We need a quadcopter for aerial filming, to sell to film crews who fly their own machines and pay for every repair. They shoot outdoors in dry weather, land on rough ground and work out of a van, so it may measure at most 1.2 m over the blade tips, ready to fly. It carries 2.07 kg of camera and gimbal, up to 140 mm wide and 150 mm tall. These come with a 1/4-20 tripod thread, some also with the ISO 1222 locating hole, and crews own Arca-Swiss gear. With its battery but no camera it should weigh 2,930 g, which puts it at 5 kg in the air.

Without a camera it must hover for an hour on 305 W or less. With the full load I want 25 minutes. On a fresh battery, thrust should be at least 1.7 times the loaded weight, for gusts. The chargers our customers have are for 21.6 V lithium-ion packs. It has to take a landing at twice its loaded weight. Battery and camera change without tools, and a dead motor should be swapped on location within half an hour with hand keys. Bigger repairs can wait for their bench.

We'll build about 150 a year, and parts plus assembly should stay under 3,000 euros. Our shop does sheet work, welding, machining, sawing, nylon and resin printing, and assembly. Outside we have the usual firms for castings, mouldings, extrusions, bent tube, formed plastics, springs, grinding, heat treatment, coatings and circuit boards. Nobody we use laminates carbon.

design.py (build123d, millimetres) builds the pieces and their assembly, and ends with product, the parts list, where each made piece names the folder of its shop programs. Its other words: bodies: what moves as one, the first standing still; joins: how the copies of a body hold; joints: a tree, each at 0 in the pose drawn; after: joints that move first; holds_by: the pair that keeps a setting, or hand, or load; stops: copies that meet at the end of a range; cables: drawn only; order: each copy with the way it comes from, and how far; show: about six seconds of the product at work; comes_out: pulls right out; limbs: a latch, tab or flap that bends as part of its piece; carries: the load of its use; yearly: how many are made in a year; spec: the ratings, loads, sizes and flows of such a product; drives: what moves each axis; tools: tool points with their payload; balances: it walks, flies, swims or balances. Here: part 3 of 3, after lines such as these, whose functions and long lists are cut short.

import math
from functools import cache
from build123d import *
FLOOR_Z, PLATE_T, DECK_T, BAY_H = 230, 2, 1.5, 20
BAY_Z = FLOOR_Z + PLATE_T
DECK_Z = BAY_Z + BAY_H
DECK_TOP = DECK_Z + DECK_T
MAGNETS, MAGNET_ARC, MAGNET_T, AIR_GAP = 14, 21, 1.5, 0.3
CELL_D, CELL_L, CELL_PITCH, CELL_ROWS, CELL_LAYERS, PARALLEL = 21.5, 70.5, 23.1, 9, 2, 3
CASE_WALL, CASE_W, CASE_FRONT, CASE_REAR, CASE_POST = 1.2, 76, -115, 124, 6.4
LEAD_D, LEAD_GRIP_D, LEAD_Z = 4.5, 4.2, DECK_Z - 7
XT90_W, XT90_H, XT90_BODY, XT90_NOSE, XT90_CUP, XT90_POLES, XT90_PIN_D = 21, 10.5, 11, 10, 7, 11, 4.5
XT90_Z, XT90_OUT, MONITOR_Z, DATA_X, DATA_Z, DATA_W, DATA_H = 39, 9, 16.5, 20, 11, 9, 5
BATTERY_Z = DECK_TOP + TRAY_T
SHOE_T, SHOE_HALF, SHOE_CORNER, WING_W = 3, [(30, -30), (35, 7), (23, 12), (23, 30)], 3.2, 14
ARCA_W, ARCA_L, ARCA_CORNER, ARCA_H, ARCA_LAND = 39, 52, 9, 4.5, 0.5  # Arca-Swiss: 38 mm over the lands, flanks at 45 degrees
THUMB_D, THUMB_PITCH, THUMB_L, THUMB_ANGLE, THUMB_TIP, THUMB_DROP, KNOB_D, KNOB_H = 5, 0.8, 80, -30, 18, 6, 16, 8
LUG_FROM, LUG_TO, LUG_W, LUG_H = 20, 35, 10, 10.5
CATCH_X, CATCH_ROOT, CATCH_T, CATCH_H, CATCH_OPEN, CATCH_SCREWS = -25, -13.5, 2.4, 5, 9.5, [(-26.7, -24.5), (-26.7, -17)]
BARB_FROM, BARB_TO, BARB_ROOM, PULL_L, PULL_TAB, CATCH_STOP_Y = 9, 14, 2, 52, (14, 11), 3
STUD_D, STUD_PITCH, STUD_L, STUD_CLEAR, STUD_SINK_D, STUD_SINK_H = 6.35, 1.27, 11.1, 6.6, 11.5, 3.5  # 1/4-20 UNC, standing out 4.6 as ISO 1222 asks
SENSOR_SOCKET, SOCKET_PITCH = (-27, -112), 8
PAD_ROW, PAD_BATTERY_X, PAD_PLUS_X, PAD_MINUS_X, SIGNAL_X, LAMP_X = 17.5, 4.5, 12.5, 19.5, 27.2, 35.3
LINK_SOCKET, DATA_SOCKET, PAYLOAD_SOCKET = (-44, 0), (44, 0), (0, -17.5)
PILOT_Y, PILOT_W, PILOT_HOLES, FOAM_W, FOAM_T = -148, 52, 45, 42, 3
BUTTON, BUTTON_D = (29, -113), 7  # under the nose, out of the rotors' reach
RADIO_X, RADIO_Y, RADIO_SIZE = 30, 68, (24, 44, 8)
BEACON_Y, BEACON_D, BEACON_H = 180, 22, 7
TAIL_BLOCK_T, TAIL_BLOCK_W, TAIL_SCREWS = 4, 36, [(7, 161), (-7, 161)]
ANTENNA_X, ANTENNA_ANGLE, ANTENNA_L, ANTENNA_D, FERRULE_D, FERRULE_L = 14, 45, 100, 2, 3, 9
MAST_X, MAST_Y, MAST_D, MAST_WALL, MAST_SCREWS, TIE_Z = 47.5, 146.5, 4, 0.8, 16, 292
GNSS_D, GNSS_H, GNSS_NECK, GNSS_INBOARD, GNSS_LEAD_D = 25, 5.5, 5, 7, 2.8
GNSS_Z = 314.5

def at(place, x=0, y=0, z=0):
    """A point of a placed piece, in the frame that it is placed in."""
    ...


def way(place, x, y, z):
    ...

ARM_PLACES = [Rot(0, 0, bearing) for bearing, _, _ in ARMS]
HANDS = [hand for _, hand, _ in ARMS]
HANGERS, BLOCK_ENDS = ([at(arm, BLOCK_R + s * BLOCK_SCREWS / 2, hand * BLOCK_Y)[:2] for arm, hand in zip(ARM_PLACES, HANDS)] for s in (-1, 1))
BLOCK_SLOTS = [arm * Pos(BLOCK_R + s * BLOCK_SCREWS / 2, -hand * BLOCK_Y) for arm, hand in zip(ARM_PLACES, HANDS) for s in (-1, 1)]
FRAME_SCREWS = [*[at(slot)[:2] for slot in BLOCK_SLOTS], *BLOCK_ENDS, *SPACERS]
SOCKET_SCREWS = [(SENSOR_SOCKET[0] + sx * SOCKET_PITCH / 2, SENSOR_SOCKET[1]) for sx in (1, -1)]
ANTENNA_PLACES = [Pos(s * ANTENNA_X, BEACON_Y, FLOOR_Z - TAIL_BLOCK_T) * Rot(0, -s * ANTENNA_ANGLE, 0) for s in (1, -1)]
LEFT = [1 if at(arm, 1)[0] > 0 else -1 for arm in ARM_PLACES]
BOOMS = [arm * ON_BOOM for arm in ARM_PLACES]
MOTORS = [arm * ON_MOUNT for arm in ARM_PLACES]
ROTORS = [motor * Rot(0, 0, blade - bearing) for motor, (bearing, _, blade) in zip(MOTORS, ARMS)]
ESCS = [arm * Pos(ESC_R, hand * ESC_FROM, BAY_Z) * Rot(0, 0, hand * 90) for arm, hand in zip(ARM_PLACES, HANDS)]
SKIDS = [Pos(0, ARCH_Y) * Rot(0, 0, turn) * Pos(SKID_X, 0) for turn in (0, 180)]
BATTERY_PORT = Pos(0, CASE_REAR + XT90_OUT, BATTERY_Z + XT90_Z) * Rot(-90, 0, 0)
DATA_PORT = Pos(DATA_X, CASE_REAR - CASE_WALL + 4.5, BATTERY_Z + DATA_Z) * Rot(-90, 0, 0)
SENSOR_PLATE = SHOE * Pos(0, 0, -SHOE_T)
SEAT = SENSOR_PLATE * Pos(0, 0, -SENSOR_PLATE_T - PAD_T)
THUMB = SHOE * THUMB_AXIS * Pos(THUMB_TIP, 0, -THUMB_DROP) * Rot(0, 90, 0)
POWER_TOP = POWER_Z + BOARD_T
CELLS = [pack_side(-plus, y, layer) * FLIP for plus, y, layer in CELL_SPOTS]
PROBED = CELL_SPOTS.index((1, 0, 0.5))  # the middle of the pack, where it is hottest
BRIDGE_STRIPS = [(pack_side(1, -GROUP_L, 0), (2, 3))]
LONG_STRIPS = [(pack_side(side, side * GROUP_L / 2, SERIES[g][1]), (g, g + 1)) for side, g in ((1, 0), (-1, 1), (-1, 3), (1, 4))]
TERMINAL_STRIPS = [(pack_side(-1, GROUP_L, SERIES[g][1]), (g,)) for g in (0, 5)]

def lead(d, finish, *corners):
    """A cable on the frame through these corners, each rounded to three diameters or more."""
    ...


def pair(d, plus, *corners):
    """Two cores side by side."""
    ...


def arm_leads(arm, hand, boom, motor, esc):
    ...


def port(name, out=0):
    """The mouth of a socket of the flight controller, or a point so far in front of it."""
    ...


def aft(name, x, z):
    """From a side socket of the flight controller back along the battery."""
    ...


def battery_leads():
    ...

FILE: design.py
# Rails:
#   21.6 V (18 to 25.2), 56 A steady, 76 A for seconds: cells (135 A), monitor (80 A, 100 A fuse), XT90-S, two 12 AWG leads, shunts on the power board
#   5 V, 3 A: a converter with its own fuse on the power board, for flight controller, radios, satellite receiver and status light
#   12 V, 3 A: a second converter with its own fuse, for the sensor socket and the four position lights
#   3.3 V: regulator on the flight controller, for its processor, gyroscope and barometer, and for the gate of the throttle pulses
# Each motor (14 A steady, 19 A peak): a 30 A speed controller, an MR30 plug at the root, three 18 AWG phases through the boom, bullet connectors at its mouth; 16 AWG from the power board.
#   The phases and the light's lead are laid in the boom before spar and mount are bonded; their PTFE takes no glue, so they still slide.
#   Its throttle comes from the flight controller through the ten-pole link and the power board. It has no encoder and no brake.
# Sockets on one board take the same plug only where their supply lies on the same poles: a throttle has three poles and a position light two, the sensor's signals five.
# Battery data: the monitor reports each group's voltage and the thermistor through the data plug, the power board and the link, on the bus that also reads the shunts.
#   The flight controller warns and lands on these; in flight the monitor itself opens only on a short circuit.
# Stopping: the latching arming button shuts a gate in the four throttle lines, whatever the processor does; the control receiver ends the pulses from afar;
#   the battery plug is the hard isolator, pulled once the rotors stand.
# Leads are tied down, and sleeved where they pass a metal edge; inside the canopy, ties and sleeves aren't drawn
TRUNK_Z, TAIL_Z, LOOP_Y = DECK_TOP + 4, FLOOR_Z - RADIO_SIZE[2] / 2, CASE_REAR + XT90_OUT + XT90_NOSE + XT90_BODY + 15
RADIO_BACK, MAST_LEAD_Y = RADIO_Y + RADIO_SIZE[1] / 2, MAST_Y + (MAST_D + GNSS_LEAD_D) / 2
CABLES = [
    *[cable for each in zip(ARM_PLACES, HANDS, BOOMS, MOTORS, ESCS) for cable in arm_leads(*each)],
    *battery_leads(),
    *[lead(LEAD_D, finish, at(BATTERY_PORT, s * XT90_POLES / 2, 0, XT90_NOSE + XT90_BODY), (s * XT90_POLES / 2, LOOP_Y, BATTERY_Z + XT90_Z), (s * PAD_BATTERY_X, LOOP_Y, LEAD_Z),
           (s * PAD_BATTERY_X, 40, LEAD_Z), (s * PAD_BATTERY_X, PAD_ROW, POWER_TOP + 2.2)) for s, finish in ((-1, "red rubber"), (1, "black rubber"))],
    *pair(1.1, "white plastic", at(DATA_PORT, 0, 0, 6), at(DATA_PORT, 0, 0, 14), (DATA_X - 1, CASE_REAR + 17, LEAD_Z), (DATA_X - 1, 70, LEAD_Z), (11, 50, DECK_Z - 3), (11, 12, DECK_Z - 3),
          (*DATA_SOCKET, DECK_Z - 3), (*DATA_SOCKET, POWER_TOP + 4)),
    *pair(1.8, "grey plastic", *aft("power", -46.5, TRUNK_Z + 6), (-46.5, LINK_SOCKET[1], TRUNK_Z + 4), (*LINK_SOCKET, POWER_TOP + 4)),
    *pair(1.2, "black plastic", *aft("telemetry", -51, TRUNK_Z), (-51, 80, TRUNK_Z), (-48, 104, TRUNK_Z), (-48, 104, TAIL_Z), (-RADIO_X - 6, RADIO_BACK, TAIL_Z)),
    *pair(1.2, "black plastic", *aft("receiver", 48, TRUNK_Z), (48, 104, TRUNK_Z), (48, 104, TAIL_Z), (RADIO_X + 6, RADIO_BACK, TAIL_Z)),
    lead(GNSS_LEAD_D, "black plastic", *aft("gnss", 52, TRUNK_Z), (52, 92, TRUNK_Z), (46, 110, DECK_Z - 9), (37, 122, DECK_Z - 9), (37, 144, DECK_Z - 9), (56, 150, DECK_Z - 9),
         (56, MAST_LEAD_Y, DECK_TOP + 14), (MAST_X, MAST_LEAD_Y, TIE_Z - 6), (MAST_X, MAST_LEAD_Y, TIE_Z + 8), (MAST_X - 1, MAST_Y + 6, GNSS_Z + 1)),
    *pair(0.9, "black plastic", port("arming"), port("arming", 9), (*port("arming", 9)[:2], DECK_Z - 6), (BUTTON[0] - 5, -140, DECK_Z - 6), (*BUTTON, DECK_Z - 6), (*BUTTON, FLOOR_Z + 9)),
    *pair(1.2, "black plastic", *aft("beacon", 45, TRUNK_Z), (45, 76, TRUNK_Z), (45, 92, DECK_Z - 10), (12, 98, BAY_Z + 9.5), (0, 98, BAY_Z + 6), (-20, 96, FLOOR_Z - 7),
          (-33, 120, FLOOR_Z - 9), (-26, 156, FLOOR_Z - 9), (-7, BEACON_Y - 8.5, FLOOR_Z - TAIL_BLOCK_T - 2)),
    *[lead(1.2, "black plastic", at(place, 0, 0, FERRULE_L), at(place, 0, 0, FERRULE_L + 6), (s * 2, 150, BAY_Z + 5), (s * 8, 128, TAIL_Z),
           (s * (RADIO_X - 6), 104, TAIL_Z), (s * (RADIO_X - 6), RADIO_BACK, TAIL_Z)) for place, s in zip(ANTENNA_PLACES, (1, -1))],
    *pair(1.1, "white plastic", port("sensor"), port("sensor", 8), (0, PILOT_Y - 34, BAY_Z + 10), (0, SENSOR_SOCKET[1], BAY_Z + 10), (SENSOR_SOCKET[0] + 7.5, SENSOR_SOCKET[1], BAY_Z + 10)),
    *pair(1.5, "red plastic", (*PAYLOAD_SOCKET, POWER_TOP + 4), (*PAYLOAD_SOCKET, DECK_Z - 2.5), (-4, -80, DECK_Z - 5), (SENSOR_SOCKET[0] + 3, SENSOR_SOCKET[1] + 6, BAY_Z + 13)),
]


# ---------------------------------------------------------------- product
def some(name, first, last=None):
    return [f"{name}-{k}" for k in range(first, (last or first) + 1)]


def of_arm(name, i, each=1):
    return some(name, i * each + 1, (i + 1) * each)


def put(copies, direction=None, travel=20):
    step = {"put": [copies] if isinstance(copies, str) else copies}
    return {**step, "from": list(direction), "travel": travel} if direction else step


def made(folder, material, finish, **more):
    return {"folder": folder, "material": material, "finish": finish, **more}


def unit(name, material, finish, grams, **more):
    return {"bought": name, "material": material, "finish": finish, "grams": grams, **more}


def thread(d, pitch, start, end, male=False):
    return {"male": male, "d": d, "pitch": pitch, "from": list(start), "to": list(end)}


ABOVE, BELOW, AFT, AHEAD = (0, 0, 1), (0, 0, -1), (0, 1, 0), (0, -1, 0)
PROPELLERS = ["Propeller CCW-1", "Propeller CW-1", "Propeller CCW-2", "Propeller CW-2"]
ROTOR_NAMES = ["front right rotor", "rear right rotor", "rear left rotor", "front left rotor"]
STRIPS = [(f"{name}-{k + 1}", place, groups) for name, kind in (("Bridge strip", BRIDGE_STRIPS), ("Long strip", LONG_STRIPS), ("Terminal strip", TERMINAL_STRIPS))
          for k, (place, groups) in enumerate(kind)]


def arm_steps(i):
    n, arm, boom, left = i + 1, ARM_PLACES[i], BOOMS[i], LEFT[i]
    bearing = lambda k: [f"Bearing outer ring-{2 * i + k}", f"Bearing inner ring-{2 * i + k}"]
    return [
        {"group": f"bell {n}", "steps": [put(f"Flux ring-{n}"), put(f"Seat ring-{n}", BELOW), put(of_arm("Magnet", i, MAGNETS), ABOVE), put(f"Bell-{n}", ABOVE), put(f"Shaft-{n}", ABOVE, 45)]},
        {"group": f"motor {n}", "steps": [put(f"Motor base-{n}"), put(bearing(2), BELOW, 25), put(f"Bearing spacer-{n}", BELOW), put(f"Shaft spacer-{n}", BELOW),
                                          put(bearing(1), BELOW), put([f"Stator-{n}", f"Winding-{n}"], ABOVE),
                                          put(f"@bell {n}", ABOVE, 30), put(f"Shim-{n}", BELOW), put(f"Circlip-{n}", way(ROTORS[i], -1, 0, 0), 30)]},
        {"group": f"arm {n}", "steps": [
            put(f"Boom-{n}"), put(of_arm("Phase connector", i, 3), way(boom, -1, 0, 0), 240), put(f"Position light-{n}", way(boom, 0, 0, -1)),
            put(f"Root spar-{n}", way(boom, -1, 0, 0), 90), put(of_arm("Boom screw", i, 2), way(arm, 0, left, 0)),
            put(f"Motor mount-{n}", way(boom, 1, 0, 0), 60), put(of_arm("Mount screw", i, 3), way(arm, 0, -left, 0)),
            put(f"@motor {n}", ABOVE), put(of_arm("Motor screw", i, 4), BELOW)]},
        {"group": f"block {n}", "steps": [put(f"Tapped block-{n}"), put(f"Root dowel-{n}", way(arm, 0, -HANDS[i], 0))]},
    ]


def fit_arm(i):
    """The root bolts are tightened while the clamp block is still free, so that it takes up the spar's thickness."""
    n, arm, free = i + 1, ARM_PLACES[i], -HANDS[i]
    return [{**put(f"@arm {n}"), "path": [way(arm, 0, 5 * free, 0), [0, 0, 30]]}, put(f"Clamp block-{n}", ABOVE, 25), put(of_arm("Root bolt", i, 2), way(arm, 0, free, 0)),
            put([f"Spar screw-{n}", *of_arm("Bottom screw", i, 2)], BELOW), {**put(f"Motor plug-{n}"), "path": [way(ESCS[i], -6, 0, 0), [0, 0, 30]]}]


def skid_steps(i):
    out = way(SKIDS[i], 1, 0, 0)
    return [{"group": f"skid {i + 1}", "steps": [put(f"Skid bracket-{i + 1}"), put(f"Skid-{i + 1}", AFT, 180), put(f"Skid pin-{i + 1}", out),
                                                 put(f"Skid plug-{2 * i + 1}", way(SKIDS[i], 0, 1, 0)), put(f"Skid plug-{2 * i + 2}", way(SKIDS[i], 0, -1, 0))]},
            put(f"@skid {i + 1}", [-c for c in out]), put(of_arm("Leg bolt", i, 4), out), put(of_arm("Leg nut", i, 4), [-c for c in out], 10)]


ORDER = [
    *[step for i in range(4) for step in arm_steps(i)],
    {"group": "cell pack", "steps": [put("Cell holder-2"), put(some("Cell", 1, len(CELLS)), (1, 0, 0)), put("Thermistor-1", (1, 0, 0), 50), put("Cell holder-1", (1, 0, 0)),
                                     *[put(name, way(place, 0, 0, 1)) for name, place, _ in STRIPS]]},
    {"group": "battery", "steps": [put("Battery case-1"), {**put("Battery monitor-1"), "path": [[0, -8, 0], [0, 0, 50]]}, put("Battery socket-1", AFT), put("@cell pack", ABOVE, 60),
                                   put("Battery lid-1", ABOVE), put(some("Lid screw", 1, 4), ABOVE)]},
    {"group": "controller", "steps": [put("Controller case-1"), put("Flight controller-1", ABOVE), put("Controller lid-1", ABOVE), put(some("Controller screw", 1, 4), ABOVE)]},
    {"group": "sensor plate", "steps": [put("Sensor plate-1"), put("Locating pin-1", ABOVE), put("Tripod screw-1", ABOVE), put("Camera pad-1", BELOW)]},
    {"group": "sensor shoe", "steps": [put("Sensor shoe-1"), put("Catch stop-1", BELOW), put("Sensor catch-1", BELOW), put(some("Catch screw", 1, 2), BELOW),
                                       put(some("Damper", 1, 4), ABOVE), put(some("Damper", 5, 8), BELOW), put(some("Damper sleeve", 1, 4), BELOW)]},
    {"group": "deck", "steps": [put("Top plate-1"), put(some("Tray nut", 1, 4), BELOW), put("Mast foot-1", ABOVE), put(some("Foot screw", 1, 2), ABOVE), put(some("Foot nut", 1, 2), BELOW)]},
    {"group": "canopy", "steps": [put("Canopy-1"), put([*some("Canopy post", 1, 4), *some("Nose post", 1, 2)], BELOW, 35), put([*some("Post insert", 1, 4), *some("Nose insert", 1, 2)], BELOW, 35)]},
    put("Bottom plate-1"), put("Landing arch-1", BELOW), put(some("Arch bolt", 1, 4), BELOW), put(some("Arch nut", 1, 4), ABOVE),
    *skid_steps(0), *skid_steps(1),
    put(some("Board screw", 1, 4), BELOW), put(some("Board spacer", 1, 4), ABOVE), put("Power board-1", ABOVE), put(some("Board nut", 1, 4), ABOVE),
    put(some("Speed controller", 1, 4), ABOVE), put("Sensor socket-1", ABOVE), put(some("Socket screw", 1, 2), BELOW), put("Arming button-1", BELOW), put("Button nut-1", ABOVE),
    put(some("Plate spacer", 1, 6), ABOVE), *[put(f"@block {n}", ABOVE) for n in range(1, 5)], put(some("Bottom screw", len(BLOCK_SLOTS) + 1, len(FRAME_SCREWS)), BELOW),
    put("@sensor shoe", BELOW), put(some("Damper washer", 1, 4), BELOW), put(some("Shoe screw", 1, 4), BELOW, 30),
    put(["Control receiver-1", "Telemetry radio-1"], BELOW), put("Tail block-1", BELOW), put(some("Tail screw", 1, 2), BELOW), put(some("Tail nut", 1, 2), ABOVE),
    put("Status light-1", BELOW), *[put(f"Antenna-{k + 1}", way(place, 0, 0, -1)) for k, place in enumerate(ANTENNA_PLACES)],
    *[step for i in range(4) for step in fit_arm(i)],
    put("@deck", ABOVE, 30), put(some("Top screw", 1, len(FRAME_SCREWS + HANGERS)), ABOVE),
    put("Battery tray-1", ABOVE), put(some("Tray screw", 1, 4), ABOVE), put("Lead clamp-1", AFT, 70), put(some("Clamp screw", 1, 2), BELOW),
    put("Foam pad-1", ABOVE), put("@controller", ABOVE), put("Mast-1", ABOVE), put("Cable tie-1", ABOVE, 30), put("Satellite receiver-1", ABOVE),
    put("@canopy", ABOVE, 110), put([*some("Canopy screw", 1, 4), *some("Nose screw", 1, 2)], BELOW, 30),
    put(PROPELLERS, ABOVE), put(some("Pressure plate", 1, 4), ABOVE), put(some("Propeller screw", 1, 8), ABOVE),
    put("@sensor plate", AHEAD, 60), put("Thumb screw-1", way(THUMB, 0, 0, 1)),
    put("@battery", AFT, 260), put(["Battery plug-1", "Data plug-1"], AFT),
]

# Screws without a lock nut go into metal with thread locker.
JOINS = [
    *[[f"{a}-{n}", f"{b}-{n}", how] for n in range(1, 5) for a, b, how in (
        ("Root spar", "Boom", "glue"), ("Motor mount", "Boom", "glue"), ("Position light", "Boom", "glue"), ("Stator", "Motor base", "glue"),
        ("Bell", "Flux ring", "glue"), ("Seat ring", "Flux ring", "glue"), ("Shaft", "Bell", "press"), ("Root dowel", "Tapped block", "press"))],
    *[[magnet, f"Flux ring-{i + 1}", "glue"] for i in range(4) for magnet in of_arm("Magnet", i, MAGNETS)],
    *[[ring, f"Motor base-{i + 1}", "press"] for i in range(4) for ring in of_arm("Bearing outer ring", i, 2)],
    *[[nut, "Top plate-1", "press"] for nut in some("Tray nut", 1, 4)],  # clinched
    *[[f"Post insert-{n}", f"Canopy post-{n}", "press"] for n in range(1, 5)], *[[f"Nose insert-{n}", f"Nose post-{n}", "press"] for n in (1, 2)],  # melted in
    *[[post, "Canopy-1", "glue"] for post in [*some("Canopy post", 1, 4), *some("Nose post", 1, 2)]],
    ["Catch stop-1", "Sensor shoe-1", "press"], ["Camera pad-1", "Sensor plate-1", "glue"], ["Cable tie-1", "Mast-1", "tie"],
    *[[f"Skid-{n}", f"Skid bracket-{n}", "glue"] for n in (1, 2)], *[[f"Skid pin-{n}", f"Skid-{n}", "press"] for n in (1, 2)],
    *[[plug, f"Skid-{i + 1}", "glue"] for i in (0, 1) for plug in of_arm("Skid plug", i, 2)],
    *[[name, cell, "weld"] for name, _, groups in STRIPS for g in groups for cell in of_arm("Cell", g, PARALLEL)],
    *[[holder, other, "glue"] for holder in some("Cell holder", 1, 2) for other in [*some("Cell", 1, len(CELLS)), "Battery case-1"]],  # with neutral silicone
    ["Thermistor-1", f"Cell-{PROBED + 1}", "glue"], ["Battery monitor-1", "Battery case-1", "glue"], ["Battery socket-1", "Battery case-1", "glue"],
    ["Battery case-1", "Battery tray-1", "snap"],  # a latch that the thumb frees, whereupon the battery slides out aft
    # Plugs are held by the springs of their contacts and come out by hand
    ["Battery plug-1", "Battery socket-1", "press"], ["Data plug-1", "Battery monitor-1", "press"], *[[f"Motor plug-{n}", f"Speed controller-{n}", "press"] for n in range(1, 5)],
    # Double-sided tape, which peels off for a change
    *[[module, "Bottom plate-1", "glue"] for module in [*some("Speed controller", 1, 4), "Control receiver-1", "Telemetry radio-1"]],
    ["Foam pad-1", "Top plate-1", "glue"], ["Controller case-1", "Foam pad-1", "glue"], ["Status light-1", "Tail block-1", "glue"],
    ["Antenna-1", "Tail block-1", "glue"], ["Antenna-2", "Tail block-1", "glue"], ["Mast-1", "Mast foot-1", "glue"], ["Satellite receiver-1", "Mast-1", "glue"],
]

AL6061, AL7075, ANODISED, BRIGHT = "aluminium 6061-T6", "aluminium 7075-T6", "#1e1e20 anodised", "aluminium"  # bright: anodised clear
NYLON, DARK = "#222224 plastic", "#202022 zinc"
STATOR_UNIT = "wound outrunner stator 35 x 10, 12 slots, 360 rpm/V, 0.19 ohm, 22 V 14 A"
FULL_THRUST = 25  # newtons a rotor
TURNS = {name: 360 * hand for name, hand in zip(ROTOR_NAMES, HANDS)}
THUMB_FREES, THUMB_OUT = 6 * 360, 22 * 360

product = {
    "name": "X-4 quadcopter for aerial filming",
    "yearly": 150,
    "pieces": {
        "Bottom plate": made("bottom_plate", AL7075, ANODISED),
        "Top plate": made("top_plate", AL7075, ANODISED),
        "Clamp block": made("clamp_block", AL6061, ANODISED),
        "Tapped block": made("tapped_block", AL6061, ANODISED),
        "Root spar": made("root_spar", AL7075, ANODISED),
        "Boom": made("boom", "aluminium 6063-T6", "#262628 paint"),
        "Motor mount": made("motor_mount", AL6061, ANODISED),
        "Motor base": made("motor_base", AL6061, BRIGHT),
        "Bearing spacer": made("bearing_spacer", AL6061, "aluminium"),
        "Shaft spacer": made("shaft_spacer", "brass C360", "brass"),
        "Bell": made("bell", AL6061, BRIGHT),
        "Flux ring": made("flux_ring", "mild steel S235", "black paint"),
        "Seat ring": made("seat_ring", AL6061, BRIGHT),
        "Shaft": made("shaft", "stainless steel 420", "stainless steel"),
        "Propeller CCW": made("propeller_ccw", "PA6-GF30", "#333132 plastic"),
        "Propeller CW": made("propeller_cw", "PA6-GF30", "#333132 plastic"),
        "Pressure plate": made("pressure_plate", AL6061, ANODISED),
        "Canopy": made("canopy", "PC", "#c4c4c6 paint"),
        "Canopy post": made("canopy_post", "PA12", NYLON),
        "Nose post": made("nose_post", "PA12", NYLON),
        "Landing arch": made("landing_arch", AL7075, "#2a2a2c paint"),
        "Skid bracket": made("skid_bracket", "PA12", NYLON),
        "Skid": made("skid", AL7075, "#2a2a2c paint"),
        "Skid plug": made("skid_plug", "PA6", "#b4b4b4 plastic"),
        "Battery tray": made("battery_tray", "PA12", NYLON),
        "Lead clamp": made("lead_clamp", "PA12", NYLON),
        "Battery case": made("battery_case", "PA12", NYLON),
        "Battery lid": made("battery_lid", "PA12", NYLON),
        "Cell holder": made("cell_holder", "ABS", "black plastic"),
        "Bridge strip": made("bridge_strip", "copper", "copper"),
        "Long strip": made("long_strip", "copper", "copper"),
        "Terminal strip": made("terminal_strip", "copper", "copper"),
        "Sensor shoe": made("sensor_shoe", AL6061, ANODISED),
        "Sensor plate": made("sensor_plate", AL6061, ANODISED),
        "Sensor catch": made("sensor_catch", "PA12", NYLON),
        "Camera pad": made("camera_pad", "rubber EPDM", "black rubber"),
        "Power board": made("power_board", "FR4", "green"),
        "Flight controller": made("flight_controller", "FR4", "green"),
        "Controller case": made("controller_case", "PA12", NYLON),
        "Controller lid": made("controller_lid", "PA12", NYLON),
        "Foam pad": made("foam_pad", "foam", "dark grey foam"),
        "Tail block": made("tail_block", "PA12", NYLON),
        "Mast foot": made("mast_foot", "PA12", NYLON),
        "Mast": made("mast", AL7075, ANODISED),
        "Stator": unit(STATOR_UNIT, "electrical steel M270-35A", "#3f6f55 paint", 31),
        "Winding": unit(STATOR_UNIT, "copper", "copper", 22),
        "Magnet": unit("arc magnet N45SH 10 x 7 x 1.5", "neodymium", "nickel", 0.75),
        "Bearing outer ring": {"bought": "BEARING 695"},
        "Bearing inner ring": {"bought": "BEARING 695"},
        "Shim": unit("shim washer 5 x 7.5 x 0.5", "brass", "brass", 0.1),
        "Circlip": {"bought": "DIN6799 4"},
        "Position light": unit("LED position light 12 V 0.25 W", "PC", "#e4e2de plastic", 0.3, inside="black plastic"),
        "Speed controller": unit("brushless speed controller 6S 30 A with MR30 socket", "aluminium", "#1c2440 plastic", 14),
        "Motor plug": unit("MR30 plug, 3 poles, 30 A peak", "PA6", "yellow plastic", 1.5),
        "Phase connector": unit("gold bullet connector pair 2.5 mm, 30 A, in shrink sleeve", "brass", "black plastic", 0.8),
        "Cell": unit("lithium-ion cell 21700, flat top, 3.6 V 5 Ah 45 A, in a sleeved nickel-plated steel can", "steel DC01", "#3c8a5a plastic", 69),
        "Thermistor": unit("film thermistor NTC 10 k", "PET", "#b8742c plastic", 0.1),
        "Battery monitor": unit("smart battery protection board 6S 80 A with 100 A fuse, balancer, SMBus gauge and thermistor input", "FR4", "green", 18),
        "Battery socket": unit("XT90-S anti-spark socket, female, 90 A peak", "PA6", "yellow plastic", 8),
        "Battery plug": unit("XT90 plug, male, 90 A peak", "PA6", "yellow plastic", 8),
        "Data plug": unit("keyed signal plug, 4 poles, 1 A", "PA6", "white plastic", 0.3),
        "Damper": unit("silicone gel bush 12 x 6 with spigot 8, fitted 0.5 short", "silicone", "black rubber", 0.6),
        "Damper sleeve": unit("round spacer 3.2 x 5 x 14", "aluminium", ANODISED, 0.4),
        "Damper washer": unit("large washer 3.2 x 12 x 1", "aluminium", ANODISED, 0.3),
        "Thumb screw": unit("thumb screw M5 x 80 with fluted plastic head and nylon locking patch", "stainless steel 303", "black plastic", 12,
                            threads=[thread(THUMB_D, THUMB_PITCH, (0, 0, 0), (0, 0, -THUMB_L), True)]),
        "Tripod screw": unit("button head screw 1/4-20 UNC x 7/16 in", "stainless steel 304", "stainless steel", 3.6, threads=[thread(STUD_D, STUD_PITCH, (0, 0, 0), (0, 0, -STUD_L), True)]),
        "Cable tie": unit("cable tie 2.5 x 100", "PA6", "black plastic", 0.1, flexible=True),
        "Sensor socket": unit("sensor socket, 6 poles, 12 V 3 A", "PA6", "black plastic", 5,
                              threads=[thread(2.5, 0.45, (x - SENSOR_SOCKET[0], 0, 0), (x - SENSOR_SOCKET[0], 0, 5)) for x, _ in SOCKET_SCREWS]),
        "Control receiver": unit("radio control receiver 2.4 GHz, 5 V 0.5 W", "ABS", "black plastic", 12),
        "Telemetry radio": unit("telemetry radio 868 MHz, 5 V 0.6 W", "ABS", "black plastic", 14),
        "Antenna": unit("whip antenna with coaxial lead", "PVC", "black plastic", 2),
        "Status light": unit("LED status light 5 V 0.5 W", "PC", "#b8b8b8 plastic", 4),
        "Satellite receiver": unit("satellite receiver with compass, 5 V 0.2 W", "ABS", "#2a2a2c plastic", 10),
        "Arming button": unit("latching push button 7 mm, 30 V 0.5 A", "brass", "black plastic", 2, threads=[thread(7, 0.75, (0, 0, 0), (0, 0, -6), True)]),
        "Button nut": unit("panel nut M7 x 0.75", "brass", "nickel", 0.8, threads=[thread(7, 0.75, (0, 0, 0), (0, 0, 2))]),
        "Plate spacer": unit("round spacer M3 x 20, tapped through", "aluminium", ANODISED, 0.7, threads=[thread(3, 0.5, (0, 0, 0), (0, 0, BAY_H))]),
        "Board spacer": unit("nylon spacer 3.2 x 6 x 4", "PA6", "white plastic", 0.1),
        "Post insert": {"bought": "INSERT M3x6"},
        "Nose insert": {"bought": "INSERT M3x6"},
        "Root dowel": {"bought": "ISO2338 3x10", "finish": "stainless steel"},
        "Catch stop": {"bought": "ISO2338 3x10", "finish": "stainless steel"},
        "Locating pin": {"bought": "ISO4026 M5x10", "finish": "stainless steel"},
        "Tray nut": {"bought": "CLINCH M3"},
        "Skid pin": unit("slotted spring pin 2 x 14", "stainless spring steel 301", DARK, 0.2),
        "Mount screw": {"bought": "ISO7380 M2.5x6", "finish": "stainless steel"},
        **{name: {"bought": size, "finish": DARK} for size, names in {
            "ISO7380 M3x8": ("Bottom screw", "Motor screw", "Canopy screw"), "ISO7380 M3x6": ("Top screw", "Nose screw"), "ISO7380 M3x25": ("Shoe screw",),
            "ISO7380 M3x12": ("Board screw", "Tail screw"), "ISO7380 M2.5x6": ("Boom screw", "Socket screw"), "ISO7380 M2.5x8": ("Spar screw", "Catch screw"), "ISO7380 M2.5x10": ("Foot screw",),
            "ISO4762 M3x16": ("Root bolt",), "ISO4762 M3x12": ("Arch bolt",), "ISO4762 M2.5x12": ("Leg bolt",), "ISO10642 M3x12": ("Propeller screw",), "ISO10642 M3x8": ("Tray screw",),
            "TAPPING 2.2x9.5": ("Lid screw", "Clamp screw"), "TAPPING 2.2x16": ("Controller screw",),
            "ISO10511 M3": ("Arch nut", "Board nut", "Tail nut"), "ISO10511 M2.5": ("Leg nut", "Foot nut")}.items() for name in names},
    },
    "bodies": {"frame": ["Bottom plate-1"], **{name: [
        PROPELLERS[i], *[f"{piece}-{i + 1}" for piece in ("Bell", "Flux ring", "Seat ring", "Shaft", "Shaft spacer", "Shim", "Circlip", "Pressure plate")],
        *of_arm("Magnet", i, MAGNETS), *of_arm("Bearing inner ring", i, 2), *of_arm("Propeller screw", i, 2)] for i, name in enumerate(ROTOR_NAMES)},
        "sensor plate": ["Sensor plate-1", "Camera pad-1", "Tripod screw-1", "Locating pin-1"], "thumb screw": ["Thumb screw-1"]},
    "joins": JOINS,
    "joints": [
        *[{"name": name, "type": "hinge", "on": "frame", "moves": name, "at": list(at(motor)), "axis": [0, 0, 1]} for name, motor in zip(ROTOR_NAMES, MOTORS)],
        {"name": "thumb screw", "type": "screw", "on": "frame", "moves": "thumb screw", "at": list(at(THUMB, 0, 0, LUG_W)), "axis": way(THUMB, 0, 0, 1), "pitch": THUMB_PITCH,
         "range": [0, THUMB_OUT], "comes_out": True, "holds_by": ["Thumb screw-1", "Sensor plate-1"]},
        # The plate stays on the dovetails whatever slackens. It comes out forward only with the thumb screw six turns back and the catch pulled
        {"name": "sensor plate", "type": "slide", "on": "frame", "moves": "sensor plate", "at": list(at(SENSOR_PLATE)), "axis": list(AHEAD), "range": [0, ARCA_L + 5],
         "comes_out": True, "after": {"thumb screw": THUMB_FREES, "sensor catch": CATCH_OPEN}, "holds_by": ["Thumb screw-1", "Sensor plate-1"]},
    ],
    "limbs": [{"name": "sensor catch", "of": "Sensor catch-1", "box": [[CATCH_X - PULL_L, CATCH_ROOT, -LUG_H - 2], [0, PULL_L, 2]], "at": [CATCH_X, CATCH_ROOT, -SHOE_T - CATCH_H / 2],
               "axis": list(ABOVE), "range": [0, CATCH_OPEN]}],
    "stops": [{"joint": "sensor plate", "at": 0, "between": ["Sensor plate-1", "Sensor shoe-1"]}, {"joint": "sensor catch", "at": CATCH_OPEN, "between": ["sensor catch", "Catch stop-1"]}],
    # 0.0265 N m per ampere: 14 A rated, 19 A peak. A rotor hovers at 3,500 rpm, and gives full thrust at 6,200 rpm on 21 V, which the pack (28 milliohm) holds from 23 V up.
    "drives": [{"joint": name, "by": [f"Stator-{i + 1}", f"Magnet-{i * MAGNETS + 1}"], "rated": 0.37, "peak": 0.5, "speed": 6200 * 6} for i, name in enumerate(ROTOR_NAMES)],
    "tools": [{"on": "Sensor plate-1", "at": list(at(SEAT)), "payload_kg": 2.07}],
    "carries": [{"on": ["Sensor plate-1"], "newtons": 20}],
    "balances": True,
    "cables": CABLES,
    "order": ORDER,
    "show": [{"move": TURNS, "seconds": 1.5}, {"light": True, "seconds": 0.5}, {"move": {name: 9 * turn for name, turn in TURNS.items()}, "seconds": 4, "steady": True}],
    "spec": {"grams": 2930, "volts": 21.6, "watts": 305, "run_hours": 1, "mates": [["Tripod screw-1", "1/4-20"]],
             "loads": [{"on": f"Motor base-{i + 1}", "newtons": FULL_THRUST, "way": list(ABOVE), "at": list(at(motor))} for i, motor in enumerate(MOTORS)]},
}
